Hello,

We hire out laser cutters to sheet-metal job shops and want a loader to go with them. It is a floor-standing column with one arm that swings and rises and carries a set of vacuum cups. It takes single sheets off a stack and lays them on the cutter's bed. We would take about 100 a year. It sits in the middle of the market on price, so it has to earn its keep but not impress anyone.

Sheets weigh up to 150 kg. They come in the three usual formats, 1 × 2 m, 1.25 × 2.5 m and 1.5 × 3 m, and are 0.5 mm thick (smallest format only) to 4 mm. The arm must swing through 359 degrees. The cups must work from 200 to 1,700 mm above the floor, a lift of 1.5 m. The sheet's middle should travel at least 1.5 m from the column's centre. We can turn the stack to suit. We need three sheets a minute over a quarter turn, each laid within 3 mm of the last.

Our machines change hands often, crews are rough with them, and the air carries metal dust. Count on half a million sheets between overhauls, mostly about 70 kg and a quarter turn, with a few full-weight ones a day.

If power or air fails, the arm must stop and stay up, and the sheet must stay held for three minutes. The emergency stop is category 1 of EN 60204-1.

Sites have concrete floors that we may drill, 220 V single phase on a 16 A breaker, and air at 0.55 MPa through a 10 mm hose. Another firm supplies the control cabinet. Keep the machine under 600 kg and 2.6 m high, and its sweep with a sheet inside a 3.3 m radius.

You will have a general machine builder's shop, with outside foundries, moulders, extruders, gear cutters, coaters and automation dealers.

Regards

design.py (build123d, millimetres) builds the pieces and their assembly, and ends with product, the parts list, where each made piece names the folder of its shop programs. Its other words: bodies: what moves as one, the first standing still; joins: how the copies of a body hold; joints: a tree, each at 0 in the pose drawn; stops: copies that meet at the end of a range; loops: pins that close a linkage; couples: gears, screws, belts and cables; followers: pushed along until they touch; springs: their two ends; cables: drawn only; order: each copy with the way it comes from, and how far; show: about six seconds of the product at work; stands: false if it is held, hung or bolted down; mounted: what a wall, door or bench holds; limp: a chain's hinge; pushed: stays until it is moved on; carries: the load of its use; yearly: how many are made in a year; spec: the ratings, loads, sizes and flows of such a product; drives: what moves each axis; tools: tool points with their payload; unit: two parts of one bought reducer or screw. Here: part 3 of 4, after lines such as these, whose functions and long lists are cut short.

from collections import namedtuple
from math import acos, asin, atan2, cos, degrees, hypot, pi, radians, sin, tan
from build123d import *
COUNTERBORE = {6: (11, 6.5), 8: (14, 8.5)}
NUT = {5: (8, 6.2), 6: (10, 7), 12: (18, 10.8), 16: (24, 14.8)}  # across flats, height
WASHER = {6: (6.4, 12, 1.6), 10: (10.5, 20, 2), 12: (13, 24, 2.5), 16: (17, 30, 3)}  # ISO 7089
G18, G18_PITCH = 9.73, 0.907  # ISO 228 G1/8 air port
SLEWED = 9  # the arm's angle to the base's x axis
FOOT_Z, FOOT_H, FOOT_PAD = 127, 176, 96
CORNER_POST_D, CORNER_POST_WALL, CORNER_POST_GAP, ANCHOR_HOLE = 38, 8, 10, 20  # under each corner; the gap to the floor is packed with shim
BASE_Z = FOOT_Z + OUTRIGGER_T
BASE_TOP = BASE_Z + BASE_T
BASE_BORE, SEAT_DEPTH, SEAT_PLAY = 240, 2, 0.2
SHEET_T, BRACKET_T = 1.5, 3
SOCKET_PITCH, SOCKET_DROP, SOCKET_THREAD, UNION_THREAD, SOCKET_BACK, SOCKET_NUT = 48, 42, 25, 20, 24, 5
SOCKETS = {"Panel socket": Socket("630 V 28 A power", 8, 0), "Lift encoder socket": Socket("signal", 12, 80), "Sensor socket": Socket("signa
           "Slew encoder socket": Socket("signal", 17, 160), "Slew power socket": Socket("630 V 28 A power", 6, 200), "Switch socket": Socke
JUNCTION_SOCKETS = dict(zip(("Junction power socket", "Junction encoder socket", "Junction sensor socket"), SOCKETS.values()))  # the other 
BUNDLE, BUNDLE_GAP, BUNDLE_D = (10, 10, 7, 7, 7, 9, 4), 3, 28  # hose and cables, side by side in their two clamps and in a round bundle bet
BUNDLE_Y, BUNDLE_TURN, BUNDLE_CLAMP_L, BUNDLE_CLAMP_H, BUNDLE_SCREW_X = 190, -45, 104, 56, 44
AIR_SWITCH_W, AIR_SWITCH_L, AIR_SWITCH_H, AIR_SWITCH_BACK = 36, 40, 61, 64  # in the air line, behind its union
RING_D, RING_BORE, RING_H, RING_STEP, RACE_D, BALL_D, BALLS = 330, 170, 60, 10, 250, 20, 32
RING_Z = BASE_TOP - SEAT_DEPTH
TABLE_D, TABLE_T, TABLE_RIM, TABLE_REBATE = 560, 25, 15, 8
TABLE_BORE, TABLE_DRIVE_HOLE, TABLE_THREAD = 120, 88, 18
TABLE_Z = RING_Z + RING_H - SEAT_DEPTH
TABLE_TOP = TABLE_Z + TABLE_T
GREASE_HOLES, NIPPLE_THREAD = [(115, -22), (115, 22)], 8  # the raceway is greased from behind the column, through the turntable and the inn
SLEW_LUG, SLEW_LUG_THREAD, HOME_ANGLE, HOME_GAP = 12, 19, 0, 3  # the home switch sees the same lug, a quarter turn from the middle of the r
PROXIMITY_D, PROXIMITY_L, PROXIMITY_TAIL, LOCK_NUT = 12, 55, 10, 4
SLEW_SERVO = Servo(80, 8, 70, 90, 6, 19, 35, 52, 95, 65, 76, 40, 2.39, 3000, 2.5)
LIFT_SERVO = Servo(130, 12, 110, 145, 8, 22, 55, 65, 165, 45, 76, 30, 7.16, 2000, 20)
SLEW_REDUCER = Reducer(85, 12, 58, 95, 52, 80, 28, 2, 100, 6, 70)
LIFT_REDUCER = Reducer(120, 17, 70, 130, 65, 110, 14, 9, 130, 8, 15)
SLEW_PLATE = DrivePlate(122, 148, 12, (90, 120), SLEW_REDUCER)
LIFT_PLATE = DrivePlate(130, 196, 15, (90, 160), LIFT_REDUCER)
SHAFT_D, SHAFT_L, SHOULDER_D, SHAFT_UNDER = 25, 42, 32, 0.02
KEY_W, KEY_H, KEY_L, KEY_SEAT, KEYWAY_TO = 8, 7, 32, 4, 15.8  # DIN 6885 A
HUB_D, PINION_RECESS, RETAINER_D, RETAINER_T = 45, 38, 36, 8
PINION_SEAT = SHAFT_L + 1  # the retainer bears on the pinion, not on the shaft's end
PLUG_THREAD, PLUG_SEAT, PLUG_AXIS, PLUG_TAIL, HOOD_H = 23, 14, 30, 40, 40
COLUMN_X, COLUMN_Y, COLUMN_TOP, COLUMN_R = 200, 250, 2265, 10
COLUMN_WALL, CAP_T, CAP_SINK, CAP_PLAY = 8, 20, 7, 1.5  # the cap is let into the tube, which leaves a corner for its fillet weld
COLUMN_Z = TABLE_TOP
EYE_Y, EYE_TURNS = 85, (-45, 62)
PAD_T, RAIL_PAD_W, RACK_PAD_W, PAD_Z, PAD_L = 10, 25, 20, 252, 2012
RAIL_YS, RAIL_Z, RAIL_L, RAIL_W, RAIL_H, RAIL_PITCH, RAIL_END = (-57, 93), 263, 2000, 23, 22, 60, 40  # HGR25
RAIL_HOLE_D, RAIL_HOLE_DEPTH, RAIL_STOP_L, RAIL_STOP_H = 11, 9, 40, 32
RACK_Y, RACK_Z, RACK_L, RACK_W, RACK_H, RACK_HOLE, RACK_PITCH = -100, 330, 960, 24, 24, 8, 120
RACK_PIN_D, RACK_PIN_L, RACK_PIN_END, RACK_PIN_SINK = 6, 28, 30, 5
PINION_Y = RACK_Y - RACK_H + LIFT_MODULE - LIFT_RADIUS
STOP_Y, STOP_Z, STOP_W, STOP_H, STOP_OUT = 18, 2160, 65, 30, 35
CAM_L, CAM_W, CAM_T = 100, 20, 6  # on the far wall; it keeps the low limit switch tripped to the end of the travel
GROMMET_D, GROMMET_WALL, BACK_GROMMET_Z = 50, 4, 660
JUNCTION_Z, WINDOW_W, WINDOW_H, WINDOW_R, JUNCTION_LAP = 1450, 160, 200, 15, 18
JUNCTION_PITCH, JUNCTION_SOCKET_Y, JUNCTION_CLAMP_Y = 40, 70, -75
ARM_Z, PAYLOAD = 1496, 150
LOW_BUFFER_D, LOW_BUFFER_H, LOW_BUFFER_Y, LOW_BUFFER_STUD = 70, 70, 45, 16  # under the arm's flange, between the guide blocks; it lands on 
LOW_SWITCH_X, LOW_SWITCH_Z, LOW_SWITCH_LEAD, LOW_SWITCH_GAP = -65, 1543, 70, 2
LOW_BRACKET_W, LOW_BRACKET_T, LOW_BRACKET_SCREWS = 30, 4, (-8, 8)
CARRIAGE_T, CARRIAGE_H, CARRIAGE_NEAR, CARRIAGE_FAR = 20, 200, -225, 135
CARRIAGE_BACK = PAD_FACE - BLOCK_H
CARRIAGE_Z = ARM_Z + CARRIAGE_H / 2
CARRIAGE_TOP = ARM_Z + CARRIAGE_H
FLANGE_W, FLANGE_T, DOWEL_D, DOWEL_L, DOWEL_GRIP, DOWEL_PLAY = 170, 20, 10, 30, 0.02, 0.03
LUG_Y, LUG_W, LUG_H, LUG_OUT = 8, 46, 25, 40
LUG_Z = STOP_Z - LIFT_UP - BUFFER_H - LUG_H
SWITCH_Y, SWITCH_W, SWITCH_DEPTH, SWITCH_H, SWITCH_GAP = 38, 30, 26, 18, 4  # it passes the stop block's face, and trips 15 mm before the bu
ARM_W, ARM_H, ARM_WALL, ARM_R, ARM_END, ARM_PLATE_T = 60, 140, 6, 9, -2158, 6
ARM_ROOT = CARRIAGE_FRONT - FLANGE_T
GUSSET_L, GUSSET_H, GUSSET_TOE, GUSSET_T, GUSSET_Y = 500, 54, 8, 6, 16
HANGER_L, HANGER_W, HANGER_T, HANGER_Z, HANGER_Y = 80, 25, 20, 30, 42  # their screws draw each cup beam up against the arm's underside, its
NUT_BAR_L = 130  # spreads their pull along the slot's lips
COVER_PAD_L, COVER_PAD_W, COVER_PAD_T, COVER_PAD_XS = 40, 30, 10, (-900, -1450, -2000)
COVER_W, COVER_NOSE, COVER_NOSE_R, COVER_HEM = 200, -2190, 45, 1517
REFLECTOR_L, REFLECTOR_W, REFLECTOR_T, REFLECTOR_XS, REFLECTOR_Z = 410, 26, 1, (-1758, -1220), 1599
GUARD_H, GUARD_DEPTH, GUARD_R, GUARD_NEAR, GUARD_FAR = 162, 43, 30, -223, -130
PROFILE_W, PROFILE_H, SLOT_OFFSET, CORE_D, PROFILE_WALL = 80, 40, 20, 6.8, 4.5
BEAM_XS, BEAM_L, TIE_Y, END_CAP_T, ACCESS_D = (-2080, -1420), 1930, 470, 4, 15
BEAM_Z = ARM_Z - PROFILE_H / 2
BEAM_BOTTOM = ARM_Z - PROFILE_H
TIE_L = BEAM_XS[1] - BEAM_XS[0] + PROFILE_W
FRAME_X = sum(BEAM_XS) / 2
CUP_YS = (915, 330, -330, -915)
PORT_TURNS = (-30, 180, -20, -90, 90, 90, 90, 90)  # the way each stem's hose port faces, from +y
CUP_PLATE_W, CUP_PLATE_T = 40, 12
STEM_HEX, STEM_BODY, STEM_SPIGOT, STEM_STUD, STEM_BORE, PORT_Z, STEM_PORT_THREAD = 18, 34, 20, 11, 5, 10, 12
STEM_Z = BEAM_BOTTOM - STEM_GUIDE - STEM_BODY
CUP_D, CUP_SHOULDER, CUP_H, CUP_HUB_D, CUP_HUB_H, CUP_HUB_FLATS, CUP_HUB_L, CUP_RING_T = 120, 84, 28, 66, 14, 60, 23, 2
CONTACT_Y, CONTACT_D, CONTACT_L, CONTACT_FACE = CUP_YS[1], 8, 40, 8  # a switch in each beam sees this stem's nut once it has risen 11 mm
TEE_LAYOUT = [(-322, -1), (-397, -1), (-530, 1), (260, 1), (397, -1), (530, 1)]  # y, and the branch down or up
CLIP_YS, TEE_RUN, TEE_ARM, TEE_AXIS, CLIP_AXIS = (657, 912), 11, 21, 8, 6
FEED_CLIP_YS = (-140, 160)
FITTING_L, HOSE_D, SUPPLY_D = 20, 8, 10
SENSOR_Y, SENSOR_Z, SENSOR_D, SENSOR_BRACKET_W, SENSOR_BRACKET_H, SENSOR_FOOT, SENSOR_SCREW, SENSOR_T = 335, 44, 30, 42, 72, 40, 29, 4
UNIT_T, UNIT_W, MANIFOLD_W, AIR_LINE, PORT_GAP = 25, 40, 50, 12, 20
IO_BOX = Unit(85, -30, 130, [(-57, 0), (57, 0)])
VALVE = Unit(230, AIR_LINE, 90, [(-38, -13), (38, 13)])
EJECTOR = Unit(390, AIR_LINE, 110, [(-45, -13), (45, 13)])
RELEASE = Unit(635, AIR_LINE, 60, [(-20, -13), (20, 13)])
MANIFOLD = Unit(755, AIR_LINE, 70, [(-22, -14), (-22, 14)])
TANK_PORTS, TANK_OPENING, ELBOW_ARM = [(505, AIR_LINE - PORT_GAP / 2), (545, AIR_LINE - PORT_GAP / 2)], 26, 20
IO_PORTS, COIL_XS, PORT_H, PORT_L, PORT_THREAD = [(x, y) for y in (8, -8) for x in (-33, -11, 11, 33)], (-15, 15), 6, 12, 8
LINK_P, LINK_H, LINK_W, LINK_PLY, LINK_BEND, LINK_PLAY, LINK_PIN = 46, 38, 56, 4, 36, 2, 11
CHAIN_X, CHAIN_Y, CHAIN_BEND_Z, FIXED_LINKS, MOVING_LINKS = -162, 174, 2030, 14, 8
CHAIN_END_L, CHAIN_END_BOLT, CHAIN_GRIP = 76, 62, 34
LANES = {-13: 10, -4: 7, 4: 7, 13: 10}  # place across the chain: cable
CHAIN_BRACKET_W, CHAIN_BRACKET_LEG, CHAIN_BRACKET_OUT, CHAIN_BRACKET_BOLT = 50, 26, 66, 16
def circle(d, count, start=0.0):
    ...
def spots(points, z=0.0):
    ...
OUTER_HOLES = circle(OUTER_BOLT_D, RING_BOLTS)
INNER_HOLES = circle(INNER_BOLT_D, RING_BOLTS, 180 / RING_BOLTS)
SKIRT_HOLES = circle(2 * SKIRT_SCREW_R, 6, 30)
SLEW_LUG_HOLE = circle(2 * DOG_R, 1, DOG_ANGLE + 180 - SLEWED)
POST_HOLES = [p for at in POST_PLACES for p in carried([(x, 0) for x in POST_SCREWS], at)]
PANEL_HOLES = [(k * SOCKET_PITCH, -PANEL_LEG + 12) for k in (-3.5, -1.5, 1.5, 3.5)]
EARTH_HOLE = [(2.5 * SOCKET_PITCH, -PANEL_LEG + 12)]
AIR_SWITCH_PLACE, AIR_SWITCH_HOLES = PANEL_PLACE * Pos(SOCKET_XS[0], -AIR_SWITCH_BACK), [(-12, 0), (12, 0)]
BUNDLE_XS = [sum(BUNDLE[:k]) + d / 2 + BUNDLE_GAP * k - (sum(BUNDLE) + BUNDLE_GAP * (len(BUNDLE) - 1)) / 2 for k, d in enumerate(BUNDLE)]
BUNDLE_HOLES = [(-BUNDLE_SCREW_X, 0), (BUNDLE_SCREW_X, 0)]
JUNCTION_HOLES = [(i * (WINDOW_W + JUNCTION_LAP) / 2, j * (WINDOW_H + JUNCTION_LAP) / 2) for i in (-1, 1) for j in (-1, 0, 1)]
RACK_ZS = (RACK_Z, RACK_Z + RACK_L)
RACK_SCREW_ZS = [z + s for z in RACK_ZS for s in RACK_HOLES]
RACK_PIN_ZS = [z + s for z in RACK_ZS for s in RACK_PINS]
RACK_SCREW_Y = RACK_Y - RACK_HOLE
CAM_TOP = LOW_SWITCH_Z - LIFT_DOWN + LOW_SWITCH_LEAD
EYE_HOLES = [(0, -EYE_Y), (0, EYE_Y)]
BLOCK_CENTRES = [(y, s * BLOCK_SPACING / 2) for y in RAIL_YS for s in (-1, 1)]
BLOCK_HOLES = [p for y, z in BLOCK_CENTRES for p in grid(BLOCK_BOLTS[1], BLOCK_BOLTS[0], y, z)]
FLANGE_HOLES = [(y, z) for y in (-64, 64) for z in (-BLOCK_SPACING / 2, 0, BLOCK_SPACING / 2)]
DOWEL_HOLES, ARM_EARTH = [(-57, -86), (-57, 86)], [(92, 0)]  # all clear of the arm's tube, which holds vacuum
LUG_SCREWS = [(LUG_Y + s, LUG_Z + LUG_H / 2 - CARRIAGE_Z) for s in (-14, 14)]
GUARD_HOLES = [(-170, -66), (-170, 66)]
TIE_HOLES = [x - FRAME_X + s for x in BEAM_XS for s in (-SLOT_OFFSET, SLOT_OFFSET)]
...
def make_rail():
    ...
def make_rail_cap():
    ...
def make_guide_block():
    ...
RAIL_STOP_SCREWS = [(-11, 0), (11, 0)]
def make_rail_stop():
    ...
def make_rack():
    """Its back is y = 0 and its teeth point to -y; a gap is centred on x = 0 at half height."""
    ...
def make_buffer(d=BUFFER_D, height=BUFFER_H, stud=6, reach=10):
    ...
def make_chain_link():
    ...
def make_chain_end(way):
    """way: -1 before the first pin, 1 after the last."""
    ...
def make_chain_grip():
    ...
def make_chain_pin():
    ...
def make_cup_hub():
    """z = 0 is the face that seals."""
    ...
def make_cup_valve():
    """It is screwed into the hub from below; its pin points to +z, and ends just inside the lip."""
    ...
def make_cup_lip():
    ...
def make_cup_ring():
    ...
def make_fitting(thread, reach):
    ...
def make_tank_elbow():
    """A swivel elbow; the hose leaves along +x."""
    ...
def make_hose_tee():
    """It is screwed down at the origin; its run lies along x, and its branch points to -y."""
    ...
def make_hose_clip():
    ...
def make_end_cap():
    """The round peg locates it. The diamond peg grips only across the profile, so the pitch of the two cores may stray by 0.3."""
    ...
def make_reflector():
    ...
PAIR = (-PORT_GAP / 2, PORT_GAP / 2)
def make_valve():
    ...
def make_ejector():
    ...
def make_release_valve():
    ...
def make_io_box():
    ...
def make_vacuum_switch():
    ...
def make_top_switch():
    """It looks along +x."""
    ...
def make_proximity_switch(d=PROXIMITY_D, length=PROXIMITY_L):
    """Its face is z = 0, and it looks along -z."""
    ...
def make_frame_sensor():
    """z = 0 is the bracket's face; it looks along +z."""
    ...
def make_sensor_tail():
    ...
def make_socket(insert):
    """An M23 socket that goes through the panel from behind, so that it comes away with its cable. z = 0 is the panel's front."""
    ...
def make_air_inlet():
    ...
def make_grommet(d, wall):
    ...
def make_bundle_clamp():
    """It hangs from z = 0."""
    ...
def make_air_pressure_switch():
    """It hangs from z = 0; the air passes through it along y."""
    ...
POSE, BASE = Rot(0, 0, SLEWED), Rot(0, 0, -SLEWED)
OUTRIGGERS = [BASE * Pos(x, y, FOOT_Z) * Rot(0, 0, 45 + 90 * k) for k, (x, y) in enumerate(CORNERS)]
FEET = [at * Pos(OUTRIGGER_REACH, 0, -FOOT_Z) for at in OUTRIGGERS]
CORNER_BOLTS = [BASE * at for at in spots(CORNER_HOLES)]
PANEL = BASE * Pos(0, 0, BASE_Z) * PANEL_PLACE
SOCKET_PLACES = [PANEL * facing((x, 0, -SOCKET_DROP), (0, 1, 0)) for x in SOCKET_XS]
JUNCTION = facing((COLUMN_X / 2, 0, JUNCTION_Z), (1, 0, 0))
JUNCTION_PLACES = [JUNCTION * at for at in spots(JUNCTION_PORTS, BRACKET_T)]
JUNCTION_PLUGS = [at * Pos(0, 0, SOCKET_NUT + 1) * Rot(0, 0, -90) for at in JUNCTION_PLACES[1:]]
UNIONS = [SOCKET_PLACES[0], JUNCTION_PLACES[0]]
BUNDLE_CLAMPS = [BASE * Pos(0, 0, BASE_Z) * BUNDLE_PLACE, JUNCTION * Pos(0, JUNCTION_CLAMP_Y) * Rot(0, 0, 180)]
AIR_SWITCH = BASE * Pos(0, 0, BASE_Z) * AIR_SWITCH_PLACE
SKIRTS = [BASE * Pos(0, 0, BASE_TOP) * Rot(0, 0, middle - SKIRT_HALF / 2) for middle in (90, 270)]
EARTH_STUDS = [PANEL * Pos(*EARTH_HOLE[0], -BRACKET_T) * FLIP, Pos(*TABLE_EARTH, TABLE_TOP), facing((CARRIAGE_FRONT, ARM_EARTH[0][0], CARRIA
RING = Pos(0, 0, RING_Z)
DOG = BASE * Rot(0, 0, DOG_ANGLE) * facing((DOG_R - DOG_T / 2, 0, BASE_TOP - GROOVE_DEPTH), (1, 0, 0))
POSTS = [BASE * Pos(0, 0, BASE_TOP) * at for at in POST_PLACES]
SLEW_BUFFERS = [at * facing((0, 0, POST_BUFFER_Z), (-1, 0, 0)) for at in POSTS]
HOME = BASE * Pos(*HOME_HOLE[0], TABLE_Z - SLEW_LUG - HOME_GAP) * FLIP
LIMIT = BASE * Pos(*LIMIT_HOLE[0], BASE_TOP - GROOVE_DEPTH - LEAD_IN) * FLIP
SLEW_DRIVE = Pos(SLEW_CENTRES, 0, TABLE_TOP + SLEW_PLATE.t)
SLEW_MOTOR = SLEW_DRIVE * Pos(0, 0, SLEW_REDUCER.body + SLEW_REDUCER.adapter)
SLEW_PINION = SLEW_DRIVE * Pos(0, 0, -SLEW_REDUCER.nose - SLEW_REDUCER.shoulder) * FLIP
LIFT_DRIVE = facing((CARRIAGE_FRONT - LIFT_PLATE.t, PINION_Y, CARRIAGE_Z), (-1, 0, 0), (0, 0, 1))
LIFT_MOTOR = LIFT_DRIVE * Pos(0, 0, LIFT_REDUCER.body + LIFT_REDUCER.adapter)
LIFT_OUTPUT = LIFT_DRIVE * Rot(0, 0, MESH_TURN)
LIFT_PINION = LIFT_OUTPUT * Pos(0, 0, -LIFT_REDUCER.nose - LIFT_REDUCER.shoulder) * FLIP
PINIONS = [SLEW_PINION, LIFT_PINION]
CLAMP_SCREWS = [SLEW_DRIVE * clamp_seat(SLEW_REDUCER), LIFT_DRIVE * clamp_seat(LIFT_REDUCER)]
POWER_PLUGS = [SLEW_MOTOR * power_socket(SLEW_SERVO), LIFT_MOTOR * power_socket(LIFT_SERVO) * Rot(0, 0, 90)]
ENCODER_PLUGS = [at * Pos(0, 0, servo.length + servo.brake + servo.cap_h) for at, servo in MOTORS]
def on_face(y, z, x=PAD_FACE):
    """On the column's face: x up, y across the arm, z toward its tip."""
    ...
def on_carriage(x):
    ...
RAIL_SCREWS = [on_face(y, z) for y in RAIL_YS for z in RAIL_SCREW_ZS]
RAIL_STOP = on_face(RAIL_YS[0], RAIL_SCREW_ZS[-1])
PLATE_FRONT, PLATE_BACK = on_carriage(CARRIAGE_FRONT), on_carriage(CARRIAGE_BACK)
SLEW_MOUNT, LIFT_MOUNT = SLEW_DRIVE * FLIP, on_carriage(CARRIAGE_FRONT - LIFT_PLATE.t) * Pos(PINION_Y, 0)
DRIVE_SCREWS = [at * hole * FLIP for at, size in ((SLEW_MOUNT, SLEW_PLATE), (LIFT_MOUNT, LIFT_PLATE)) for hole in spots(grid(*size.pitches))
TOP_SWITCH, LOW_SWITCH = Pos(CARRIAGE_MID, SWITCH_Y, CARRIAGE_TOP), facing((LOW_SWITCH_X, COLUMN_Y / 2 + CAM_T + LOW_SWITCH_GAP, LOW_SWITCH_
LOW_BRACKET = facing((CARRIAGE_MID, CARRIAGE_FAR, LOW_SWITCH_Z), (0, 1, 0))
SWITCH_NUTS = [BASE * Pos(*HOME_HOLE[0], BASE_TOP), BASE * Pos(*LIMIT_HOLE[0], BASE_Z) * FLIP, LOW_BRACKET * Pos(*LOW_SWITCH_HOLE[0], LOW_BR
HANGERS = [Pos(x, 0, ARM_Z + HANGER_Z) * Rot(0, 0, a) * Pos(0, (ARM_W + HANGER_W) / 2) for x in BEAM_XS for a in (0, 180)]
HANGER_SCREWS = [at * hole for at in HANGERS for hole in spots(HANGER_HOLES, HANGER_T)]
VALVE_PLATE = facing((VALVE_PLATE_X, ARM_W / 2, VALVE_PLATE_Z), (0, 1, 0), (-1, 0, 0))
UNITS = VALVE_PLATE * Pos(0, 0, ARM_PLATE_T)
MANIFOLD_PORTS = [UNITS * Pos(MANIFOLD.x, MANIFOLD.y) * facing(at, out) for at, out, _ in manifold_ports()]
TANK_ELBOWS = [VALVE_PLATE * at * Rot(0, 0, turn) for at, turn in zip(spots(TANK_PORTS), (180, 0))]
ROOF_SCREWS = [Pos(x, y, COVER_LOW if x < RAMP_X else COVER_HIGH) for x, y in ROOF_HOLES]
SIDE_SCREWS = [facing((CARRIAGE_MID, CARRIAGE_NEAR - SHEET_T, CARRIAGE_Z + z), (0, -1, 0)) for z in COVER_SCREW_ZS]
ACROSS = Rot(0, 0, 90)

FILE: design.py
BEAMS = [Pos(x, 0, BEAM_Z) * ACROSS for x in BEAM_XS]
TIES = [Pos(FRAME_X, y, BEAM_Z + PROFILE_H) for y in (-TIE_Y, TIE_Y)]
END_CAPS = [at * facing((s * length / 2, 0, 0), (s, 0, 0)) for places, length in ((BEAMS, BEAM_L), (TIES, TIE_L)) for at in places for s in (-1, 1)]
TIE_SCREWS = [Pos(FRAME_X + x, y, ARM_Z) for y in (-TIE_Y, TIE_Y) for x in TIE_HOLES]
NUT_BARS, NUT_BAR_HOLES = [Pos(x + s * SLOT_OFFSET, 0, ARM_Z) * ACROSS for x in BEAM_XS for s in (-1, 1)], [(-HANGER_Y, 0), (HANGER_Y, 0)]
CONTACTS = [facing((x + CONTACT_FACE, CONTACT_Y, BEAM_Z), (1, 0, 0)) for x in BEAM_XS]
CUPS = [(x, y) for x in BEAM_XS for y in CUP_YS]
CUP_PLATES = [at * FLIP for at in spots(CUPS, BEAM_BOTTOM)]
CUP_SCREWS = [at * hole for at in CUP_PLATES for hole in spots(CUP_PLATE_HOLES)]
STEMS = [at * Rot(0, 0, turn) for at, turn in zip(spots(CUPS, STEM_Z), PORT_TURNS)]
CUP_HUBS = [at * Pos(0, 0, -CUP_RING_T) for at in STEMS]
STEM_PORTS = [at * facing((0, STEM_HEX / 2, PORT_Z), (0, 1, 0)) for at in STEMS]
HOSE_FACE = BEAM_XS[1] - PROFILE_W / 2
TEES = [facing((HOSE_FACE, y - branch * TEE_RUN, BEAM_Z), (-1, 0, 0), (0, branch, 0)) for y, branch in TEE_LAYOUT]
CLIPS = [facing((HOSE_FACE, s * y, BEAM_Z), (-1, 0, 0), (0, -1, 0)) for s in (-1, 1) for y in CLIP_YS]
CLIPS += [facing((HOSE_FACE, y, BEAM_Z), (-1, 0, 0), (0, way, 0)) for y, way in zip(FEED_CLIP_YS, (1, -1))]
SENSOR_BRACKET = Pos(BEAM_XS[0] + SLOT_OFFSET, SENSOR_Y, ARM_Z)
SENSOR = SENSOR_BRACKET * facing((0, 0, SENSOR_Z), (0, 1, 0))
SENSOR_BOLT = SENSOR_BRACKET * Pos(0, -SENSOR_SCREW, 0)
LINKS = [facing((x, CHAIN_Y, z), (0, -1, 0), (cos(radians(a)), 0, sin(radians(a)))) for x, z, a in CHAIN_PINS]
CHAIN_BRACKETS = [Pos(CHAIN_FIXED_X - LINK_H / 2 - BRACKET_T, CARRIAGE_FAR, CHAIN_FIXED_Z) * Rot(0, 180, 0), Pos(CHAIN_X + LINK_H / 2 + BRACKET_T, CARRIAGE_FAR, CHAIN_MOVING_Z)]
CHAIN_BRACKET_SCREWS = [at * facing((-CHAIN_BRACKET_BOLT, BRACKET_T, z), (0, 1, 0)) for at in CHAIN_BRACKETS for z in CHAIN_BOLT_ZS]
CHAIN_END_SCREWS = [at * facing((-BRACKET_T - 5, CHAIN_Y - CARRIAGE_FAR + y, 0), (-1, 0, 0)) for at in CHAIN_BRACKETS for y in CHAIN_END_YS]


def raised(places, z):
    return [at * Pos(0, 0, z) for at in places]


def each(places, piece):
    return [POSE * at * piece for at in places]


if __name__ == "__main__":
    assembly = Compound(children=[
        # Base
        Pos(0, 0, BASE_Z) * make_base_plate(),  # Base plate-1
        *each(raised(OUTRIGGERS, CORNER_POST_GAP - FOOT_Z), make_corner_post()),  # Corner post
        *each(OUTRIGGERS, make_outrigger()),  # Outrigger
        *each(raised(CORNER_BOLTS, BASE_TOP), make_washer(12)),  # Outrigger washer
        *each(raised(CORNER_BOLTS, BASE_TOP + WASHER[12][2]), make_cap_screw(12, 55)),  # Outrigger screw
        *each(raised(CORNER_BOLTS, FOOT_Z - NUT[12][1]), make_nut(12)),  # Outrigger nut
        *each(FEET, make_levelling_foot()),  # Levelling foot
        *each(raised(FEET, FOOT_Z - NUT[16][1]) + raised(FEET, BASE_Z), make_nut(16)),  # Foot nut
        *each(SKIRTS, make_skirt_flange()),  # Skirt flange
        *each(raised(SKIRTS, BRACKET_T), make_skirt()),  # Skirt
        *each([BASE * at for at in spots(SKIRT_HOLES, BASE_TOP + BRACKET_T)], make_button_screw(12)),  # Skirt screw
        POSE * PANEL * make_connector_panel(),  # Connector panel-1
        *each([PANEL * at * FLIP for at in spots(PANEL_HOLES, -BRACKET_T)], make_cap_screw(6, 12)),  # Panel screw
        *each(EARTH_STUDS, make_cap_screw(6, 12)),  # Earth stud
        *each(BUNDLE_CLAMPS, make_bundle_clamp()),  # Bundle clamp
        *each([clamp * at * FLIP for clamp in BUNDLE_CLAMPS for at in spots(BUNDLE_HOLES, -BUNDLE_CLAMP_H)], make_cap_screw(6, 65)),  # Bundle clamp screw
        POSE * AIR_SWITCH * make_air_pressure_switch(),  # Air pressure switch-1
        *each([AIR_SWITCH * at * FLIP for at in spots(AIR_SWITCH_HOLES, -AIR_SWITCH_H)], make_cap_screw(6, 70)),  # Air pressure switch screw
        POSE * SOCKET_PLACES[1] * make_socket(SOCKETS["Panel socket"]),  # Panel socket-1
        POSE * SOCKET_PLACES[2] * make_socket(SOCKETS["Lift encoder socket"]),  # Lift encoder socket-1
        POSE * SOCKET_PLACES[3] * make_socket(SOCKETS["Sensor socket"]),  # Sensor socket-1
        POSE * SOCKET_PLACES[4] * make_socket(SOCKETS["Slew encoder socket"]),  # Slew encoder socket-1
        POSE * SOCKET_PLACES[5] * make_socket(SOCKETS["Slew power socket"]),  # Slew power socket-1
        POSE * SOCKET_PLACES[6] * make_socket(SOCKETS["Switch socket"]),  # Switch socket-1
        *each(SOCKET_PLACES[1:] + JUNCTION_PLACES[1:], make_nut(SOCKET_THREAD, (30, SOCKET_NUT))),  # Socket nut
        *each(UNIONS, make_air_inlet()),  # Air inlet
        *each(raised(UNIONS, -BRACKET_T - SOCKET_NUT), make_nut(UNION_THREAD, (24, SOCKET_NUT))),  # Air inlet nut
        POSE * DOG * make_slew_dog(),  # Slew dog-1
        *each(POSTS, make_slew_stop_post()),  # Slew stop post
        *each([BASE * at * FLIP for at in spots(POST_HOLES, BASE_Z)], make_cap_screw(10, 30)),  # Stop post screw
        *each(SLEW_BUFFERS, make_buffer()),  # Slew buffer
        POSE * HOME * make_proximity_switch(),  # Home switch-1
        POSE * LIMIT * make_proximity_switch(),  # Slew limit switch-1
        *each(SWITCH_NUTS, make_nut(PROXIMITY_D, (17, LOCK_NUT))),  # Home switch nut
        # Slew axis
        POSE * RING * make_slew_ring_gear(),  # Slew ring gear-1
        POSE * RING * make_slew_ring_inner(),  # Slew ring inner-1
        POSE * RING * make_slew_ring_balls(),  # Slew ring balls-1
        *each([RING * Pos(0, 0, z) for z in (RING_STEP, RING_H - RING_STEP - 4)], make_slew_ring_seal()),  # Slew ring seal
        *each([at * FLIP for at in spots(OUTER_HOLES, BASE_Z)], make_cap_screw(14, 40)),  # Outer ring screw
        *each([at * FLIP for at in spots(INNER_HOLES, RING_Z + RING_STEP)], make_cap_screw(14, 65)),  # Inner ring screw
        POSE * Pos(0, 0, TABLE_Z) * make_turntable(),  # Turntable-1
        POSE * Pos(*SLEW_LUG_HOLE[0], TABLE_Z) * FLIP * make_cap_screw(SLEW_LUG, 16),  # Slew lug-1
        *each(spots(GREASE_HOLES, TABLE_TOP), make_grease_nipple()),  # Grease nipple
        POSE * SLEW_MOUNT * make_slew_drive_plate(),  # Slew drive plate-1
        *each(DRIVE_SCREWS, make_washer(10)),  # Drive plate washer
        *each(raised(DRIVE_SCREWS, WASHER[10][2]), make_cap_screw(10, 30)),  # Drive plate screw
        POSE * SLEW_DRIVE * make_reducer_case(SLEW_REDUCER),  # Slew reducer case-1
        POSE * SLEW_DRIVE * make_reducer_adapter(SLEW_REDUCER, SLEW_SERVO),  # Slew reducer adapter-1
        POSE * SLEW_DRIVE * make_reducer_input(SLEW_REDUCER, SLEW_SERVO),  # Slew reducer input-1
        POSE * SLEW_DRIVE * make_reducer_output(SLEW_REDUCER),  # Slew reducer output-1
        *each([SLEW_MOUNT * at for at in spots(reducer_holes(SLEW_REDUCER), SLEW_PLATE.t - COUNTERBORE[6][1])], make_cap_screw(6, 16)),  # Slew reducer screw
        POSE * SLEW_MOTOR * make_servo_stator(SLEW_SERVO),  # Slew motor stator-1
        POSE * SLEW_MOTOR * make_servo_rotor(SLEW_SERVO),  # Slew motor rotor-1

        POSE * SLEW_MOTOR * make_servo_brake(SLEW_SERVO),  # Slew motor brake-1
        POSE * SLEW_MOTOR * make_servo_encoder(SLEW_SERVO),  # Slew motor encoder-1
        *each([SLEW_MOTOR * at for at in spots(circle(SLEW_SERVO.circle, 4, 45), SLEW_SERVO.plate)], make_cap_screw(6, 20)),  # Slew motor screw
        POSE * SLEW_PINION * make_slew_pinion(),  # Slew pinion-1
        *each([at * Pos(SHAFT_D / 2 - KEY_SEAT, 0, SHAFT_L / 2) for at in PINIONS], make_key()),  # Pinion key
        *each(raised(PINIONS, PINION_SEAT), make_pinion_retainer()),  # Pinion retainer
        *each(raised(PINIONS, PINION_SEAT + RETAINER_T - 0.04), make_countersunk_screw(25)),  # Pinion screw
        *each(CLAMP_SCREWS, make_cap_screw(5, 20)),  # Hub clamp screw
        *each(POWER_PLUGS + JUNCTION_PLUGS[:1], make_power_plug()),  # Power plug
        *each(ENCODER_PLUGS, make_encoder_plug()),  # Encoder plug
        # Column
        POSE * Pos(0, 0, TABLE_Z + SEAT_DEPTH) * FLIP * make_grommet(TABLE_BORE, TABLE_T - SEAT_DEPTH),  # Bore grommet-1
        POSE * Pos(0, 0, COLUMN_Z) * make_column_tube(),  # Column tube-1
        POSE * Pos(0, 0, COLUMN_TOP - CAP_SINK - CAP_T) * make_column_cap(),  # Column cap-1
        *each([at * Rot(0, 0, turn) for at, turn in zip(spots(EYE_HOLES, COLUMN_TOP - CAP_SINK), EYE_TURNS)], make_eye_bolt()),  # Lifting eye
        *each([on_face(y + RAIL_W / 2, PAD_Z, -COLUMN_X / 2) for y in RAIL_YS], make_rail_pad()),  # Rail pad
        POSE * on_face(RACK_Y, PAD_Z, -COLUMN_X / 2) * make_rack_pad(),  # Rack pad-1
        POSE * on_face(STOP_Y, STOP_Z + STOP_H / 2, -COLUMN_X / 2) * ACROSS * make_stop_block(),  # Stop block-1
        POSE * facing((CHAIN_FIXED_X - LINK_H / 2 - BRACKET_T + CHAIN_BRACKET_BOLT, COLUMN_Y / 2, CHAIN_FIXED_Z), (0, 1, 0), (0, 0, 1)) * make_chain_pad(),  # Chain pad-1
        *each([on_face(y, RAIL_Z) for y in RAIL_YS], make_rail()),  # Rail
        *each(raised(RAIL_SCREWS, RAIL_H - RAIL_HOLE_DEPTH), make_cap_screw(6, 25)),  # Rail screw
        *each(raised(RAIL_SCREWS, RAIL_H), make_rail_cap()),  # Rail cap
        POSE * RAIL_STOP * make_rail_stop(),  # Rail stop-1
        *each([RAIL_STOP * at for at in spots(RAIL_STOP_SCREWS, RAIL_H + 10)], make_set_screw(10)),  # Rail stop screw
        *each([on_face(RACK_Y, z) for z in RACK_ZS], make_rack()),  # Rack
        *each(raised([on_face(RACK_SCREW_Y, z) for z in RACK_SCREW_ZS], RACK_W - COUNTERBORE[6][1]), make_cap_screw(6, 30)),  # Rack screw
        *each(raised([on_face(RACK_SCREW_Y, z) for z in RACK_PIN_ZS], RACK_W - RACK_PIN_SINK - RACK_PIN_L), make_dowel(RACK_PIN_D, RACK_PIN_L)),  # Rack dowel
        POSE * facing((LOW_SWITCH_X, COLUMN_Y / 2, CAM_TOP - CAM_L / 2), (0, 1, 0), (0, 0, 1)) * make_low_switch_cam(),  # Low switch cam-1
        POSE * facing((COLUMN_X / 2, 0, BACK_GROMMET_Z), (1, 0, 0)) * make_grommet(GROMMET_D, COLUMN_WALL),  # Grommet-1
        POSE * JUNCTION * make_junction_plate(),  # Junction plate-1
        POSE * JUNCTION_PLACES[1] * make_socket(JUNCTION_SOCKETS["Junction power socket"]),  # Junction power socket-1
        POSE * JUNCTION_PLACES[2] * make_socket(JUNCTION_SOCKETS["Junction encoder socket"]),  # Junction encoder socket-1
        POSE * JUNCTION_PLACES[3] * make_socket(JUNCTION_SOCKETS["Junction sensor socket"]),  # Junction sensor socket-1
        *each([JUNCTION * at for at in spots(JUNCTION_HOLES, BRACKET_T)], make_cap_screw(6, 12)),  # Junction screw
        *each([BUNDLE_CLAMPS[1] * at for at in spots(BUNDLE_HOLES, BRACKET_T)], make_nut(6, (10, 5.2))),  # Bundle clamp nut
        POSE * JUNCTION_PLUGS[1] * make_power_plug(),  # Junction encoder plug-1
        POSE * JUNCTION_PLUGS[2] * make_power_plug(),  # Junction sensor plug-1
        # Carriage and lift drive
        *each([on_face(y, CARRIAGE_Z + z) for y, z in BLOCK_CENTRES], make_guide_block()),  # Guide block
        POSE * PLATE_FRONT * make_carriage_plate(),  # Carriage plate-1
        *each([PLATE_FRONT * at * FLIP for at in spots(BLOCK_HOLES, COUNTERBORE[8][1])], make_cap_screw(8, 20)),  # Block screw
        POSE * Pos(CARRIAGE_BACK, LUG_Y, LUG_Z) * make_buffer_lug(),  # Buffer lug-1
        *each([PLATE_FRONT * at * FLIP for at in spots(LUG_SCREWS, COUNTERBORE[8][1])], make_cap_screw(8, 20)),  # Lug screw
        POSE * Pos(CARRIAGE_BACK + LUG_TOP_X, LUG_Y, LUG_Z + LUG_H) * make_buffer(),  # Top buffer-1
        POSE * TOP_SWITCH * make_top_switch(),  # Top limit switch-1
        *each([TOP_SWITCH * at for at in spots(SWITCH_HOLES, SWITCH_H - 5)], make_cap_screw(4, 20)),  # Top switch screw
        POSE * LOW_BRACKET * make_low_switch_bracket(),  # Low switch bracket-1
        *each([LOW_BRACKET * at for at in spots(LOW_BRACKET_HOLES, LOW_BRACKET_T)], make_cap_screw(4, 12)),  # Low switch screw
        POSE * LOW_SWITCH * make_proximity_switch(),  # Low limit switch-1
        POSE * LIFT_MOUNT * make_lift_drive_plate(),  # Lift drive plate-1
        POSE * LIFT_DRIVE * make_reducer_case(LIFT_REDUCER),  # Lift reducer case-1
        POSE * LIFT_DRIVE * make_reducer_adapter(LIFT_REDUCER, LIFT_SERVO),  # Lift reducer adapter-1
        POSE * LIFT_DRIVE * make_reducer_input(LIFT_REDUCER, LIFT_SERVO),  # Lift reducer input-1
        POSE * LIFT_OUTPUT * make_reducer_output(LIFT_REDUCER),  # Lift reducer output-1
        *each([LIFT_MOUNT * at for at in spots(reducer_holes(LIFT_REDUCER), LIFT_PLATE.t - COUNTERBORE[8][1])], make_cap_screw(8, 20)),  # Lift reducer screw
        POSE * LIFT_MOTOR * make_servo_stator(LIFT_SERVO),  # Lift motor stator-1
        POSE * LIFT_MOTOR * make_servo_rotor(LIFT_SERVO),  # Lift motor rotor-1
        POSE * LIFT_MOTOR * make_servo_brake(LIFT_SERVO),  # Lift motor brake-1
        POSE * LIFT_MOTOR * make_servo_encoder(LIFT_SERVO),  # Lift motor encoder-1
        *each([LIFT_MOTOR * at for at in spots(circle(LIFT_SERVO.circle, 4, 45), LIFT_SERVO.plate)], make_cap_screw(8, 25)),  # Lift motor screw
        POSE * LIFT_PINION * make_lift_pinion(),  # Lift pinion-1
        POSE * PLATE_BACK * make_guard_band(),  # Guard band-1
        POSE * PLATE_BACK * Pos(0, 0, GUARD_DEPTH) * make_guard_back(),  # Guard back-1
        *each([PLATE_BACK * at for at in spots(GUARD_HOLES)], make_guard_spacer()),  # Guard spacer
        *each([PLATE_BACK * at for at in spots(GUARD_HOLES, GUARD_DEPTH + SHEET_T)], make_cap_screw(5, 55)),  # Guard screw
        # Arm
        POSE * on_carriage(ARM_ROOT) * make_arm_flange(),  # Arm flange-1
        *each([PLATE_FRONT * at for at in spots(DOWEL_HOLES, -12)], make_dowel(DOWEL_D, DOWEL_L)),  # Arm dowel
        POSE * on_carriage(ARM_ROOT) * facing(*LOW_BUFFER_HOLE[:2]) * make_buffer(LOW_BUFFER_D, LOW_BUFFER_H, 10, LOW_BUFFER_STUD),  # Low buffer-1
        *each([on_carriage(ARM_ROOT) * at * FLIP for at in spots(FLANGE_HOLES)], make_washer(16)),  # Arm washer
        *each([on_carriage(ARM_ROOT) * at * FLIP for at in spots(FLANGE_HOLES, -WASHER[16][2])], make_cap_screw(16, 40)),  # Arm screw
        POSE * Pos(ARM_ROOT, 0, ARM_Z + ARM_H / 2) * make_arm_tube(),  # Arm tube-1
        POSE * facing((ARM_END, 0, ARM_Z + ARM_H / 2), (-1, 0, 0)) * make_arm_end_plate(),  # Arm end plate-1
        *each([facing((ARM_ROOT, y + GUSSET_T / 2, ARM_Z + ARM_H), (0, -1, 0)) for y in (-GUSSET_Y, GUSSET_Y)], make_arm_gusset()),  # Arm gusset
        *each(HANGERS, make_frame_hanger()),  # Frame hanger
        *each([Pos(x, 0, ARM_Z + ARM_H) for x in COVER_PAD_XS], make_cover_pad()),  # Cover pad
        POSE * VALVE_PLATE * make_valve_plate(),  # Valve plate-1
        POSE * UNITS * Pos(IO_BOX.x, IO_BOX.y) * make_io_box(),  # Sensor box-1
        POSE * UNITS * Pos(VALVE.x, VALVE.y) * make_valve(),  # Air valve-1
        POSE * UNITS * Pos(EJECTOR.x, EJECTOR.y) * make_ejector(),  # Vacuum ejector-1
        *each(TANK_ELBOWS, make_tank_elbow()),  # Tank elbow
        POSE * UNITS * Pos(RELEASE.x, RELEASE.y) * make_release_valve(),  # Release valve-1
        POSE * UNITS * Pos(MANIFOLD.x, MANIFOLD.y) * make_vacuum_manifold(),  # Vacuum manifold-1
        *each([UNITS * at for at in spots(UNIT_HOLES, UNIT_T)], make_cap_screw(4, 30)),  # Unit screw
        *each(MANIFOLD_PORTS[:3], make_fitting(G18, 6)),  # Manifold fitting
        POSE * MANIFOLD_PORTS[3] * make_vacuum_switch(),  # Vacuum switch-1
        # Covers
        POSE * make_cover_roof(),  # Cover roof-1
        POSE * facing((0, SHEET_T - COVER_W / 2, 0), (0, -1, 0)) * make_cover_near_side(),  # Cover near side-1
        POSE * facing((0, COVER_W / 2, 0), (0, -1, 0)) * make_cover_far_side(),  # Cover far side-1
        POSE * Pos(0, 0, ARM_Z) * make_motor_housing(),  # Motor housing-1
        *each(ROOF_SCREWS + SIDE_SCREWS, make_button_screw(10)),  # Cover screw
        *each([facing((x, s * COVER_W / 2, REFLECTOR_Z), (0, s, 0)) for s in (-1, 1) for x in REFLECTOR_XS], make_reflector()),  # Reflector
        # Cup frame
        *each(BEAMS, make_cup_beam()),  # Cup beam
        *each(TIES, make_tie_beam()),  # Tie beam
        *each(END_CAPS, make_end_cap()),  # End cap
        *each([at * ACROSS for at in TIE_SCREWS], make_slot_nut(8)),  # Slot nut M8
        *each(NUT_BARS, make_slot_nut(8, NUT_BAR_L, NUT_BAR_HOLES)),  # Slot nut bar
        *each([at * ACROSS for at in CUP_SCREWS + [SENSOR_BOLT]], make_slot_nut(6)),  # Slot nut M6
        *each(TEES + CLIPS, make_slot_nut(4)),  # Slot nut M4
        *each(raised(TIE_SCREWS, PROFILE_WALL), make_cap_screw(8, 16)),  # Tie screw
        *each(HANGER_SCREWS, make_cap_screw(8, 60)),  # Hanger screw
        *each(CUP_PLATES, make_cup_plate()),  # Cup plate
        *each(raised(CUP_SCREWS, CUP_PLATE_T - COUNTERBORE[6][1]), make_cap_screw(6, 16)),  # Cup plate screw
        *each(spots(CUPS, BEAM_BOTTOM - CUP_PLATE_T), make_guide_bush()),  # Guide bush
        *each(STEMS, make_cup_stem()),  # Cup stem
        *each(raised(STEMS, STEM_BODY), make_stem_spring()),  # Stem spring
        *each(raised(STEMS, STEM_SHOULDER), make_washer(6)),  # Stem washer
        *each(raised(STEMS, STEM_SHOULDER + WASHER[6][2]), make_nut(6)),  # Stem nut
        *each(CUP_HUBS, make_cup_ring()),  # Cup sealing ring
        *each(CUP_HUBS, make_cup_hub()),  # Cup hub
        *each(CUP_HUBS, make_cup_lip()),  # Cup lip
        *each([at * FLIP for at in raised(CUP_HUBS, -CUP_HUB_L)], make_cup_valve()),  # Cup valve
        *each(CONTACTS, make_proximity_switch(CONTACT_D, CONTACT_L)),  # Contact switch
        *each(raised(CONTACTS, PROFILE_W / 2 - CONTACT_FACE), make_nut(CONTACT_D, (13, LOCK_NUT))),  # Contact switch nut
        *each(STEM_PORTS, make_fitting(6, 5)),  # Stem fitting
        *each(TEES, make_hose_tee()),  # Hose tee
        *each(raised(TEES, 6), make_cap_screw(4, 16)),  # Tee screw
        *each(CLIPS, make_hose_clip()),  # Hose clip
        *each(raised(CLIPS, 2), make_cap_screw(4, 12)),  # Clip screw
        POSE * SENSOR_BRACKET * make_sensor_bracket(),  # Sensor bracket-1
        POSE * SENSOR_BOLT * Pos(0, 0, SENSOR_T) * make_cap_screw(6, 12),  # Sensor bracket screw-1
        POSE * SENSOR * make_frame_sensor(),  # Frame sensor-1
        POSE * SENSOR * make_sensor_tail(),  # Frame sensor tail-1
        *each([SENSOR, SENSOR * Pos(0, 0, -SENSOR_T - 5)], make_nut(SENSOR_D, (36, 5))),  # Sensor nut
        # Cable chain
        *each(CHAIN_BRACKETS, make_chain_bracket()),  # Chain bracket
        *each(CHAIN_BRACKET_SCREWS, make_cap_screw(6, 12)),  # Chain bracket screw
        POSE * LINKS[0] * make_chain_end(-1),  # Chain fixed end-1
        *each(LINKS[:-1], make_chain_link()),  # Chain link
        POSE * LINKS[-1] * make_chain_end(1),  # Chain moving end-1
        *each([at * side * Pos(0, 0, LINK_W / 2) for at in LINKS for side in (Location(), FLIP)], make_chain_pin()),  # Chain pin
        *each([LINKS[0] * Pos(-CHAIN_GRIP, 0), LINKS[-1] * Pos(CHAIN_GRIP, 0)], make_chain_grip()),  # Chain cable grip
        *each(CHAIN_END_SCREWS, make_button_screw(16)),  # Chain end screw
        *each([at * FLIP for at in raised(CHAIN_END_SCREWS, -5 - BRACKET_T)], make_nut(5)),  # Chain end nut
    ])


# ---- Cables and hoses ----
def point(place, x=0.0, y=0.0, z=0.0):
    return (place * Pos(x, y, z)).position


def posed(vector):
    return [round(v, 5) for v in Vector(vector).rotate(Axis.Z, SLEWED)]


def on(body, *points):
    return [(body, Vector(p)) for p in points]


def cable(d, finish, corners, bend=None):
    """A cable along straight runs between corners, each rounded to the bend radius or to what its runs leave room for."""
    ways = [(b - a).normalized() for (_, a), (_, b) in zip(corners, corners[1:])]
    lengths = [(b - a).length for (_, a), (_, b) in zip(corners, corners[1:])]
    turns = [0] + [a.get_angle(b) for a, b in zip(ways, ways[1:])] + [0]
    backs = [tan(radians(turn) / 2) for turn in turns]
    stations = [(*corners[0], ways[0])]
    for k, (body, corner) in list(enumerate(corners))[1:-1]:
        if turns[k] < 0.5:
            stations.append((body, corner, ways[k]))
            continue
        radius = min(bend or 3.5 * d, *(0.98 * lengths[j] / (backs[j] + backs[j + 1]) for j in (k - 1, k)))
        arc = Edge.make_tangent_arc(corner - ways[k - 1] * radius * backs[k], ways[k - 1], corner + ways[k] * radius * backs[k])
        steps = 1 + int(turns[k] // 50)
        stations += [(body, arc @ (j / steps), arc % (j / steps)) for j in range(steps + 1)]
    stations.append((*corners[-1], ways[-1]))
    kept = [s for s, after in zip(stations, stations[1:] + [None]) if after is None or s is stations[0] or (after[1] - s[1]).length > 3]
    kept = [s for s in kept if s is kept[0] or (s[1] - kept[0][1]).length > 3]
    return {"d": d, "finish": finish, "through": [[body, posed(at), posed(way)] for body, at, way in kept]}


def behind(place, x=0.0, reach=45):
    """Out of the back of a socket or an air union."""
    back = 16 if place in UNIONS else SOCKET_BACK
    return [point(place, x, 0, -back), point(place, x, 0, -back - reach)]


def twisting(row, start=None):
    """From the connector panel through the clamp under the base, in a slack bow to the axis, and up it to the clamp in the column: 1.3 m that twist."""
    (low, high), at, (u, v), level = BUNDLE_CLAMPS, BUNDLE_XS[row], sorted(circle(BUNDLE_D, len(BUNDLE), 170))[row], -SOCKET_DROP - BOW
    return (on("base", *(start or behind(SOCKET_PLACES[row], reach=30)), *[point(low, at, y, -SOCKET_DROP) for y in (45, -32)], point(low, u, -110, level + v), *[point(low, u, v - BUNDLE_Y, z) for z in (level + v, 0)])
            + on("column", point(low, u, v - BUNDLE_Y, TWIST_TOP - BASE_Z), *[point(high, at, y, -SOCKET_DROP) for y in (35, -25)]))


def to_junction(row, finish, start=None):
    end, before = behind(JUNCTION_PLACES[row])
    return cable(BUNDLE[row], finish, twisting(row, start) + on("column", before - (0, 0, 50), before, end))


def to_grommet(row, finish, y, z, corners, start=None):
    """Over the clamp in the column, down its back corner, and out through the grommet at y and z from its middle."""
    _, top = twisting(row, start)[-1]
    rise, corner, level = top.Z + 25 + 12 * (len(BUNDLE) - row - 1), -85 - 12 * (len(BUNDLE) - row - 1), BACK_GROMMET_Z + z
    return cable(BUNDLE[row], finish, twisting(row, start) + on(
        "column", (top.X + 12, top.Y, rise), (top.X + 12, corner, rise), (top.X + z, corner, level + 200), (top.X + z, y, level + 70), (top.X + z, y, level), (COLUMN_X / 2 + 20, y, level), *corners))


def through_chain(finish, row, lane, corners):
    """From the junction plate round the column, through the chain, and on in the arm. lane: the cable's place across the chain."""
    d, y, z = LANES[lane], CHAIN_Y + lane, CHAIN_FIXED_Z - 60 - 12 * row
    start = [point(JUNCTION_PLUGS[row - 1], PLUG_TAIL, 0, PLUG_AXIS)] if row else [point(JUNCTION_PLACES[0], z=out) for out in (22, 58)]
    x = start[-1].X
    before = cable(d, finish, on("column", *start, (x, start[-1].Y, z), (x, y, z), (CHAIN_FIXED_X, y, z), (CHAIN_FIXED_X, y, CHAIN_FIXED_Z)))
    inside = [[f"link {k}", posed(point(at, LINK_P / 2, 0, -lane)), posed(at.x_axis.direction)] for k, at in enumerate(LINKS[:-1], 1)]
    after = cable(d, finish, on("arm", (CHAIN_X, y, CHAIN_MOVING_Z), *corners))
    return {**before, "through": before["through"] + inside + after["through"]}


def air_port(unit, end, y=0.0):
    return point(UNITS, unit.x + end * (unit.length / 2 + PORT_L), unit.y + y, UNIT_T / 2)


def sensor_lead(port, d, *corners):
    """From a port of the sensor box, along the cover's far wall."""
    x, y = IO_BOX.x + IO_PORTS[port][0], IO_BOX.y + IO_PORTS[port][1]
    return cable(d, BLACK, on("arm", point(UNITS, x, y, UNIT_T + PORT_H), point(UNITS, x, y, LEAD_LEVEL), *corners))


def tail(switch, length=PROXIMITY_L):
    """The last corner of a proximity switch's lead, and its end."""
    return [point(switch, z=length + PROXIMITY_TAIL + out) for out in (16, 0)]


def tee(k, way):
    """The mouth of a tee's run toward -y or +y, or of its branch (0)."""
    return point(TEES[k], TEE_RUN + way * TEE_LAYOUT[k][1] * TEE_ARM, TEE_RUN - (0 if way else TEE_ARM), TEE_AXIS)


def hose(*corners, cup=None, reach=0.0, bend=40):
    """reach: how far the hose runs straight out from a cup's fitting to its last corner."""
    end = on(f"cup {cup + 1}", point(STEM_PORTS[cup], z=reach), point(STEM_PORTS[cup], z=FITTING_L)) if reach else []
    return cable(HOSE_D, BLACK, on("arm", *corners) + end, bend)


def tee_to_tee(a, b):
    way = 1 if TEE_LAYOUT[b][0] > TEE_LAYOUT[a][0] else -1
    return hose(tee(a, way), tee(a, way) + (0, 15 * way, 0), tee(b, -way) - (0, 15 * way, 0), tee(b, -way))


BLACK, ORANGE, GREY_LEAD, EARTH = "black rubber", "#e8641e rubber", "grey rubber", "#7ab820 plastic"
BOW, TWIST_TOP = 6, JUNCTION_Z + JUNCTION_CLAMP_Y - 150
LEAD_LEVEL, RISER_Y, CROSSING_Z = 47, 65, CARRIAGE_TOP - 16
UNIT_Y, TEE_X, CLIP_X, CLIP_Z = ARM_W / 2 + ARM_PLATE_T + UNIT_T / 2, HOSE_FACE - TEE_AXIS, HOSE_FACE - CLIP_AXIS, BEAM_Z - TEE_RUN
BACK_X, TIE_HOSE_Y, TIE_HOSE_Z = BEAM_XS[0] + PROFILE_W / 2 + 8, TIE_Y + PROFILE_W / 2 + 6, BEAM_Z + PROFILE_H
SLEW_POWER, LIFT_POWER = (point(at, PLUG_TAIL, 0, PLUG_AXIS) for at in POWER_PLUGS)
SLEW_ENCODER, LIFT_ENCODER = (point(at, z=HOOD_H) for at in ENCODER_PLUGS)

TOP_LEAD, LEAD_Y = point(TOP_SWITCH, SWITCH_FACE - 3.5, 10), point(UNITS, z=LEAD_LEVEL).Y
BASE_LUG, TABLE_LUG, ARM_LUG = point(PANEL, EARTH_HOLE[0][0], EARTH_HOLE[0][1] - 5, -6), point(EARTH_STUDS[1], 0, -5, 3), point(EARTH_STUDS[2], 0, -5, 3)
IO_TRUNK, VALVE_IN = air_port(IO_BOX, -1), air_port(VALVE, -1)
OUTLETS, TANK_MOUTHS = [point(at, z=FITTING_L) for at in MANIFOLD_PORTS[1:3]], [point(at, ELBOW_ARM, 0, ARM_PLATE_T + UNIT_T / 2) for at in TANK_ELBOWS]
BLOW_OFF = [air_port(VALVE, 1, PAIR[1]), *[point(UNITS, x, AIR_LINE + y, UNIT_T / 2) for x, y in ((297, 10), (325, 26), (540, 26), (578, 10))], air_port(RELEASE, -1, PAIR[1])]


def along_tie(k, side):
    y = TEE_LAYOUT[k][0]
    return [tee(k, 0), (TEE_X, y, TIE_HOSE_Z), (TEE_X - 110, side * TIE_HOSE_Y, TIE_HOSE_Z), (BACK_X + 70, side * TIE_HOSE_Y, TIE_HOSE_Z), (BACK_X, side * (TIE_HOSE_Y + 50), BEAM_Z)]


def along_clips(k, side):
    return [tee(k, side), (CLIP_X, side * (CLIP_YS[0] - 30), CLIP_Z), (CLIP_X, side * (CLIP_YS[1] + 55), CLIP_Z)]


# Supply rails, all from the control cabinet, which is left out; they end at the six differently coded sockets under the base:
#   220 V 50/60 Hz to both servo drives, through a 16 A breaker and a contactor
#   slew drive, 220 V, 4.8 A rated, 14 A peak -> slew motor, orange 4 x 1 mm2 with earth; its 2 x 0.5 mm2 pair carries the brake's 24 V 0.5 A from the slew brake relay
#   lift drive, 220 V, 8 A rated, 24 A peak -> lift motor, orange 4 x 1.5 mm2 with earth; its 2 x 0.5 mm2 pair carries the brake's 24 V 1 A from the lift brake relay
#   each drive trips on its motor's overload, and has a resistor for its braking energy: 100 W for the slew, 500 W for the lift
#   5 V 0.2 A from each drive -> its 17-bit multi-turn absolute encoder, screened pairs
#   24 V 2 A from the PLC's supply, which a stop leaves on so that the sheet stays held:
#     drive, PLC and safety relay inputs <- home switch, slew limit switch and air pressure switch, a lead each to one socket
#     drive, PLC and safety relay inputs <- top and low limit switches, two contact switches, frame sensor and vacuum switch;
#     PLC outputs -> ejector and release coils, 0.15 A each; one 12-core cable to the sensor box
#   air at 0.55 MPa, 10 mm hose -> air pressure switch -> air valve -> ejector with check valve -> reservoir -> release valve -> manifold -> two 8 mm lines of four cups
# Stop: the cabinet's stop button, on two channels, a limit switch, or the air pressure switch makes both drives ramp down at their peak torque; 0.7 s later the safety relay drops
# the contactor and both brake relays. If the mains fail, the spring brakes close at once: the loaded arm stops within 16 degrees and 35 mm, and stays held.
# Grip: without power or air the release valve stays open to the reservoir, and a cup that the sheet doesn't cover stays shut. From -85 kPa, with the 1.2 l/min that the
# leak test allows, the cups hold twice the payload for five minutes. The arm lifts only beyond -70 kPa, and sets the sheet down if the vacuum falls below that.
# Pick: the arm creeps down at 50 mm/s until a contact switch trips, with 13 mm of the stems' travel in hand. While it creeps the drive gives no downward
# force, so a miss rests only the arm's weight on the stems. The first 50 mm of each lift are held to the rated force: a stuck sheet stalls it.
# The lines from the base to the junction plate and the slew motor are torsion grade, for 180 degrees a metre, and take 140; those through the chain are chain grade.
CABLES = [
    cable(SUPPLY_D, BLACK, on("base", behind(SOCKET_PLACES[0])[0], point(AIR_SWITCH, 0, AIR_SWITCH_L / 2, -SOCKET_DROP))),
    to_junction(0, BLACK, [point(AIR_SWITCH, 0, -AIR_SWITCH_L / 2 - out, -SOCKET_DROP) for out in (0, 26)]),
    *[to_junction(row, finish) for row, finish in enumerate((ORANGE, ORANGE, BLACK), 1)],
    through_chain(ORANGE, 1, -13, [(CHAIN_X, CHAIN_Y - 13, 1470), (-305, RISER_Y, 1470), (-305, RISER_Y, 1530), (LIFT_POWER.X, RISER_Y, CROSSING_Z), (LIFT_POWER.X, LIFT_POWER.Y, CROSSING_Z), LIFT_POWER]),
    through_chain(ORANGE, 2, -4, [(CHAIN_X, CHAIN_Y - 4, 1458), (-288, RISER_Y + 27, 1446), (-288, RISER_Y + 27, 1530), (LIFT_ENCODER.X - 30, RISER_Y + 17, CROSSING_Z),
                                     (LIFT_ENCODER.X - 30, PINION_Y, CROSSING_Z), LIFT_ENCODER - (30, 0, 0), LIFT_ENCODER]),
    through_chain(BLACK, 3, 4, [(CHAIN_X, CHAIN_Y + 4, 1446), (-255, UNIT_Y, 1446), (-255, UNIT_Y, IO_TRUNK.Z), IO_TRUNK]),
    through_chain(BLACK, 0, 13, [(CHAIN_X, CHAIN_Y + 13, 1434), (-232, UNIT_Y, 1434), (-232, UNIT_Y, VALVE_IN.Z), VALVE_IN]),
    to_grommet(4, GREY_LEAD, 0, 11, [(SLEW_ENCODER.X, 0, BACK_GROMMET_Z + 11), SLEW_ENCODER]),
    to_grommet(5, ORANGE, 4, 0, [(SLEW_POWER.X, SLEW_POWER.Y, BACK_GROMMET_Z), SLEW_POWER]),
    cable(4, BLACK, on("base", *behind(SOCKET_PLACES[6], 2.5, 20), *tail(HOME))),
    cable(4, BLACK, on("base", *behind(SOCKET_PLACES[6], -2.5, 20), point(BASE, 250, 80, tail(LIMIT)[0].Z), *tail(LIMIT))),
    cable(4, BLACK, on("base", *[point(SOCKET_PLACES[6], 0, 4.5, z) for z in (-SOCKET_BACK, -40)], point(BASE, 290, 72, 85), *[point(AIR_SWITCH, AIR_SWITCH_W / 2 + out, 0, 85 - BASE_Z) for out in (26, 0)])),
    # Earth: both power sockets to the base's stud, that stud past the slewing ring to the turntable's, and the lift plug's earth pin to the carriage's
    *[cable(3, EARTH, on("base", point(SOCKET_PLACES[k], 0, -6.5, -SOCKET_BACK), point(SOCKET_PLACES[k], 0, -6.5, -40), point(SOCKET_PLACES[k], 0, -30, -60), BASE_LUG + point(BASE, -25, 15), BASE_LUG)) for k in (1, 5)],
    to_grommet(6, EARTH, -6, -11, [(TABLE_LUG.X, TABLE_LUG.Y - 20, TABLE_LUG.Z + 100), TABLE_LUG + (0, -20, 0), TABLE_LUG], [BASE_LUG, BASE_LUG + point(BASE, -45, 0)]),
    cable(3, EARTH, on("arm", point(POWER_PLUGS[1], 20, 0, PLUG_AXIS) + (9, 0, 0), (-420, LIFT_POWER.Y, CARRIAGE_Z + 20), (-420, LIFT_POWER.Y, CROSSING_Z), (-420, 40, CROSSING_Z),
                       (ARM_LUG.X - 10, ARM_LUG.Y, CROSSING_Z), ARM_LUG + (0, 0, 30), ARM_LUG)),
    sensor_lead(0, 3, (-400, LEAD_Y, 1540), (-216, LEAD_Y - 12, 1540), (-216, LEAD_Y - 12, ARM_Z - 5), (-216, 0, ARM_Z - 5), (TOP_LEAD.X, 0, ARM_Z - 5), (TOP_LEAD.X, 0, 1540), (TOP_LEAD.X, TOP_LEAD.Y, 1610), TOP_LEAD),
    *[sensor_lead(1 + k, 4, point(UNITS, VALVE.x + x, VALVE.y + UNIT_W / 2 + 15, LEAD_LEVEL), point(UNITS, VALVE.x + x, VALVE.y + UNIT_W / 2 + 15, UNIT_T + PORT_H)) for k, x in enumerate(COIL_XS)],
    sensor_lead(3, 4, point(MANIFOLD_PORTS[3], z=20) + (0, LEAD_LEVEL - UNIT_T / 2, 0), point(MANIFOLD_PORTS[3], z=20) + (0, 10, 0)),
    sensor_lead(4, 4, (-400, LEAD_Y, 1528), (-320, LEAD_Y, 1510), (-240, LEAD_Y - 5, 1510), (-215, 110, 1510), (-195, 149, LOW_SWITCH_Z), (-105, 149, LOW_SWITCH_Z), tail(LOW_SWITCH)[0] - (40, 0, 0), *tail(LOW_SWITCH)),
    *[sensor_lead(port, 3, (-680, LEAD_Y, z), (end.X, LEAD_Y, z), (end.X, LEAD_Y, BEAM_Z), end, mouth)
      for port, z, (end, mouth) in ((5, 1522, tail(CONTACTS[1], CONTACT_L)), (6, 1529, tail(CONTACTS[0], CONTACT_L)))],
    sensor_lead(7, 4, (BEAM_XS[0] + 100, LEAD_Y, 1546), (SENSOR.position.X, 75, ARM_Z + 6), (SENSOR.position.X, 125, ARM_Z + 6), point(SENSOR, z=-60), point(SENSOR, z=-42)),
    hose(air_port(VALVE, 1, PAIR[0]), air_port(EJECTOR, -1, PAIR[0])), hose(*BLOW_OFF, bend=28),
    hose(air_port(EJECTOR, 1, PAIR[0]), TANK_MOUTHS[0]), hose(TANK_MOUTHS[1], air_port(RELEASE, -1, PAIR[0])),
    hose(air_port(RELEASE, 1), point(MANIFOLD_PORTS[0], z=FITTING_L)),
    # The four cups at -y
    hose(OUTLETS[0], (TEE_X - 25, UNIT_Y, OUTLETS[0].Z), (TEE_X - 25, UNIT_Y, BEAM_Z + TEE_RUN), *[(CLIP_X, FEED_CLIP_YS[0] + y, BEAM_Z + TEE_RUN) for y in (30, -30)], tee(0, 1) + (0, 30, 0), tee(0, 1), bend=30),
    tee_to_tee(0, 1), tee_to_tee(1, 2),
    hose(tee(0, 0), tee(0, 0) - (0, 0, 50), (-1570, -322, 1375), (-1700, -322, BEAM_Z), (BACK_X + 40, -300, BEAM_Z), cup=2, reach=100, bend=80),
    hose(tee(1, 0), tee(1, 0) - (0, 0, 20), cup=6, reach=185),
    hose(*along_tie(2, -1), (BACK_X, -930, BEAM_Z), (-1945, -950, 1450), cup=3, reach=150, bend=50),
    hose(*along_clips(2, -1), cup=7, reach=112, bend=26),
    # The four cups at +y
    hose(OUTLETS[1], (TEE_X - 40, UNIT_Y, OUTLETS[1].Z), (TEE_X - 40, UNIT_Y, CLIP_Z), *[(CLIP_X, FEED_CLIP_YS[1] + y, CLIP_Z) for y in (-25, 25)], tee(3, -1) - (0, 20, 0), tee(3, -1), bend=30),
    tee_to_tee(3, 4), tee_to_tee(4, 5),
    hose(tee(3, 0), tee(3, 0) + (0, 0, 32), (BACK_X + 25, 362, BEAM_Z + 10), cup=1, reach=215, bend=27),
    hose(tee(4, 0), tee(4, 0) - (0, 0, 20), cup=5, reach=215),
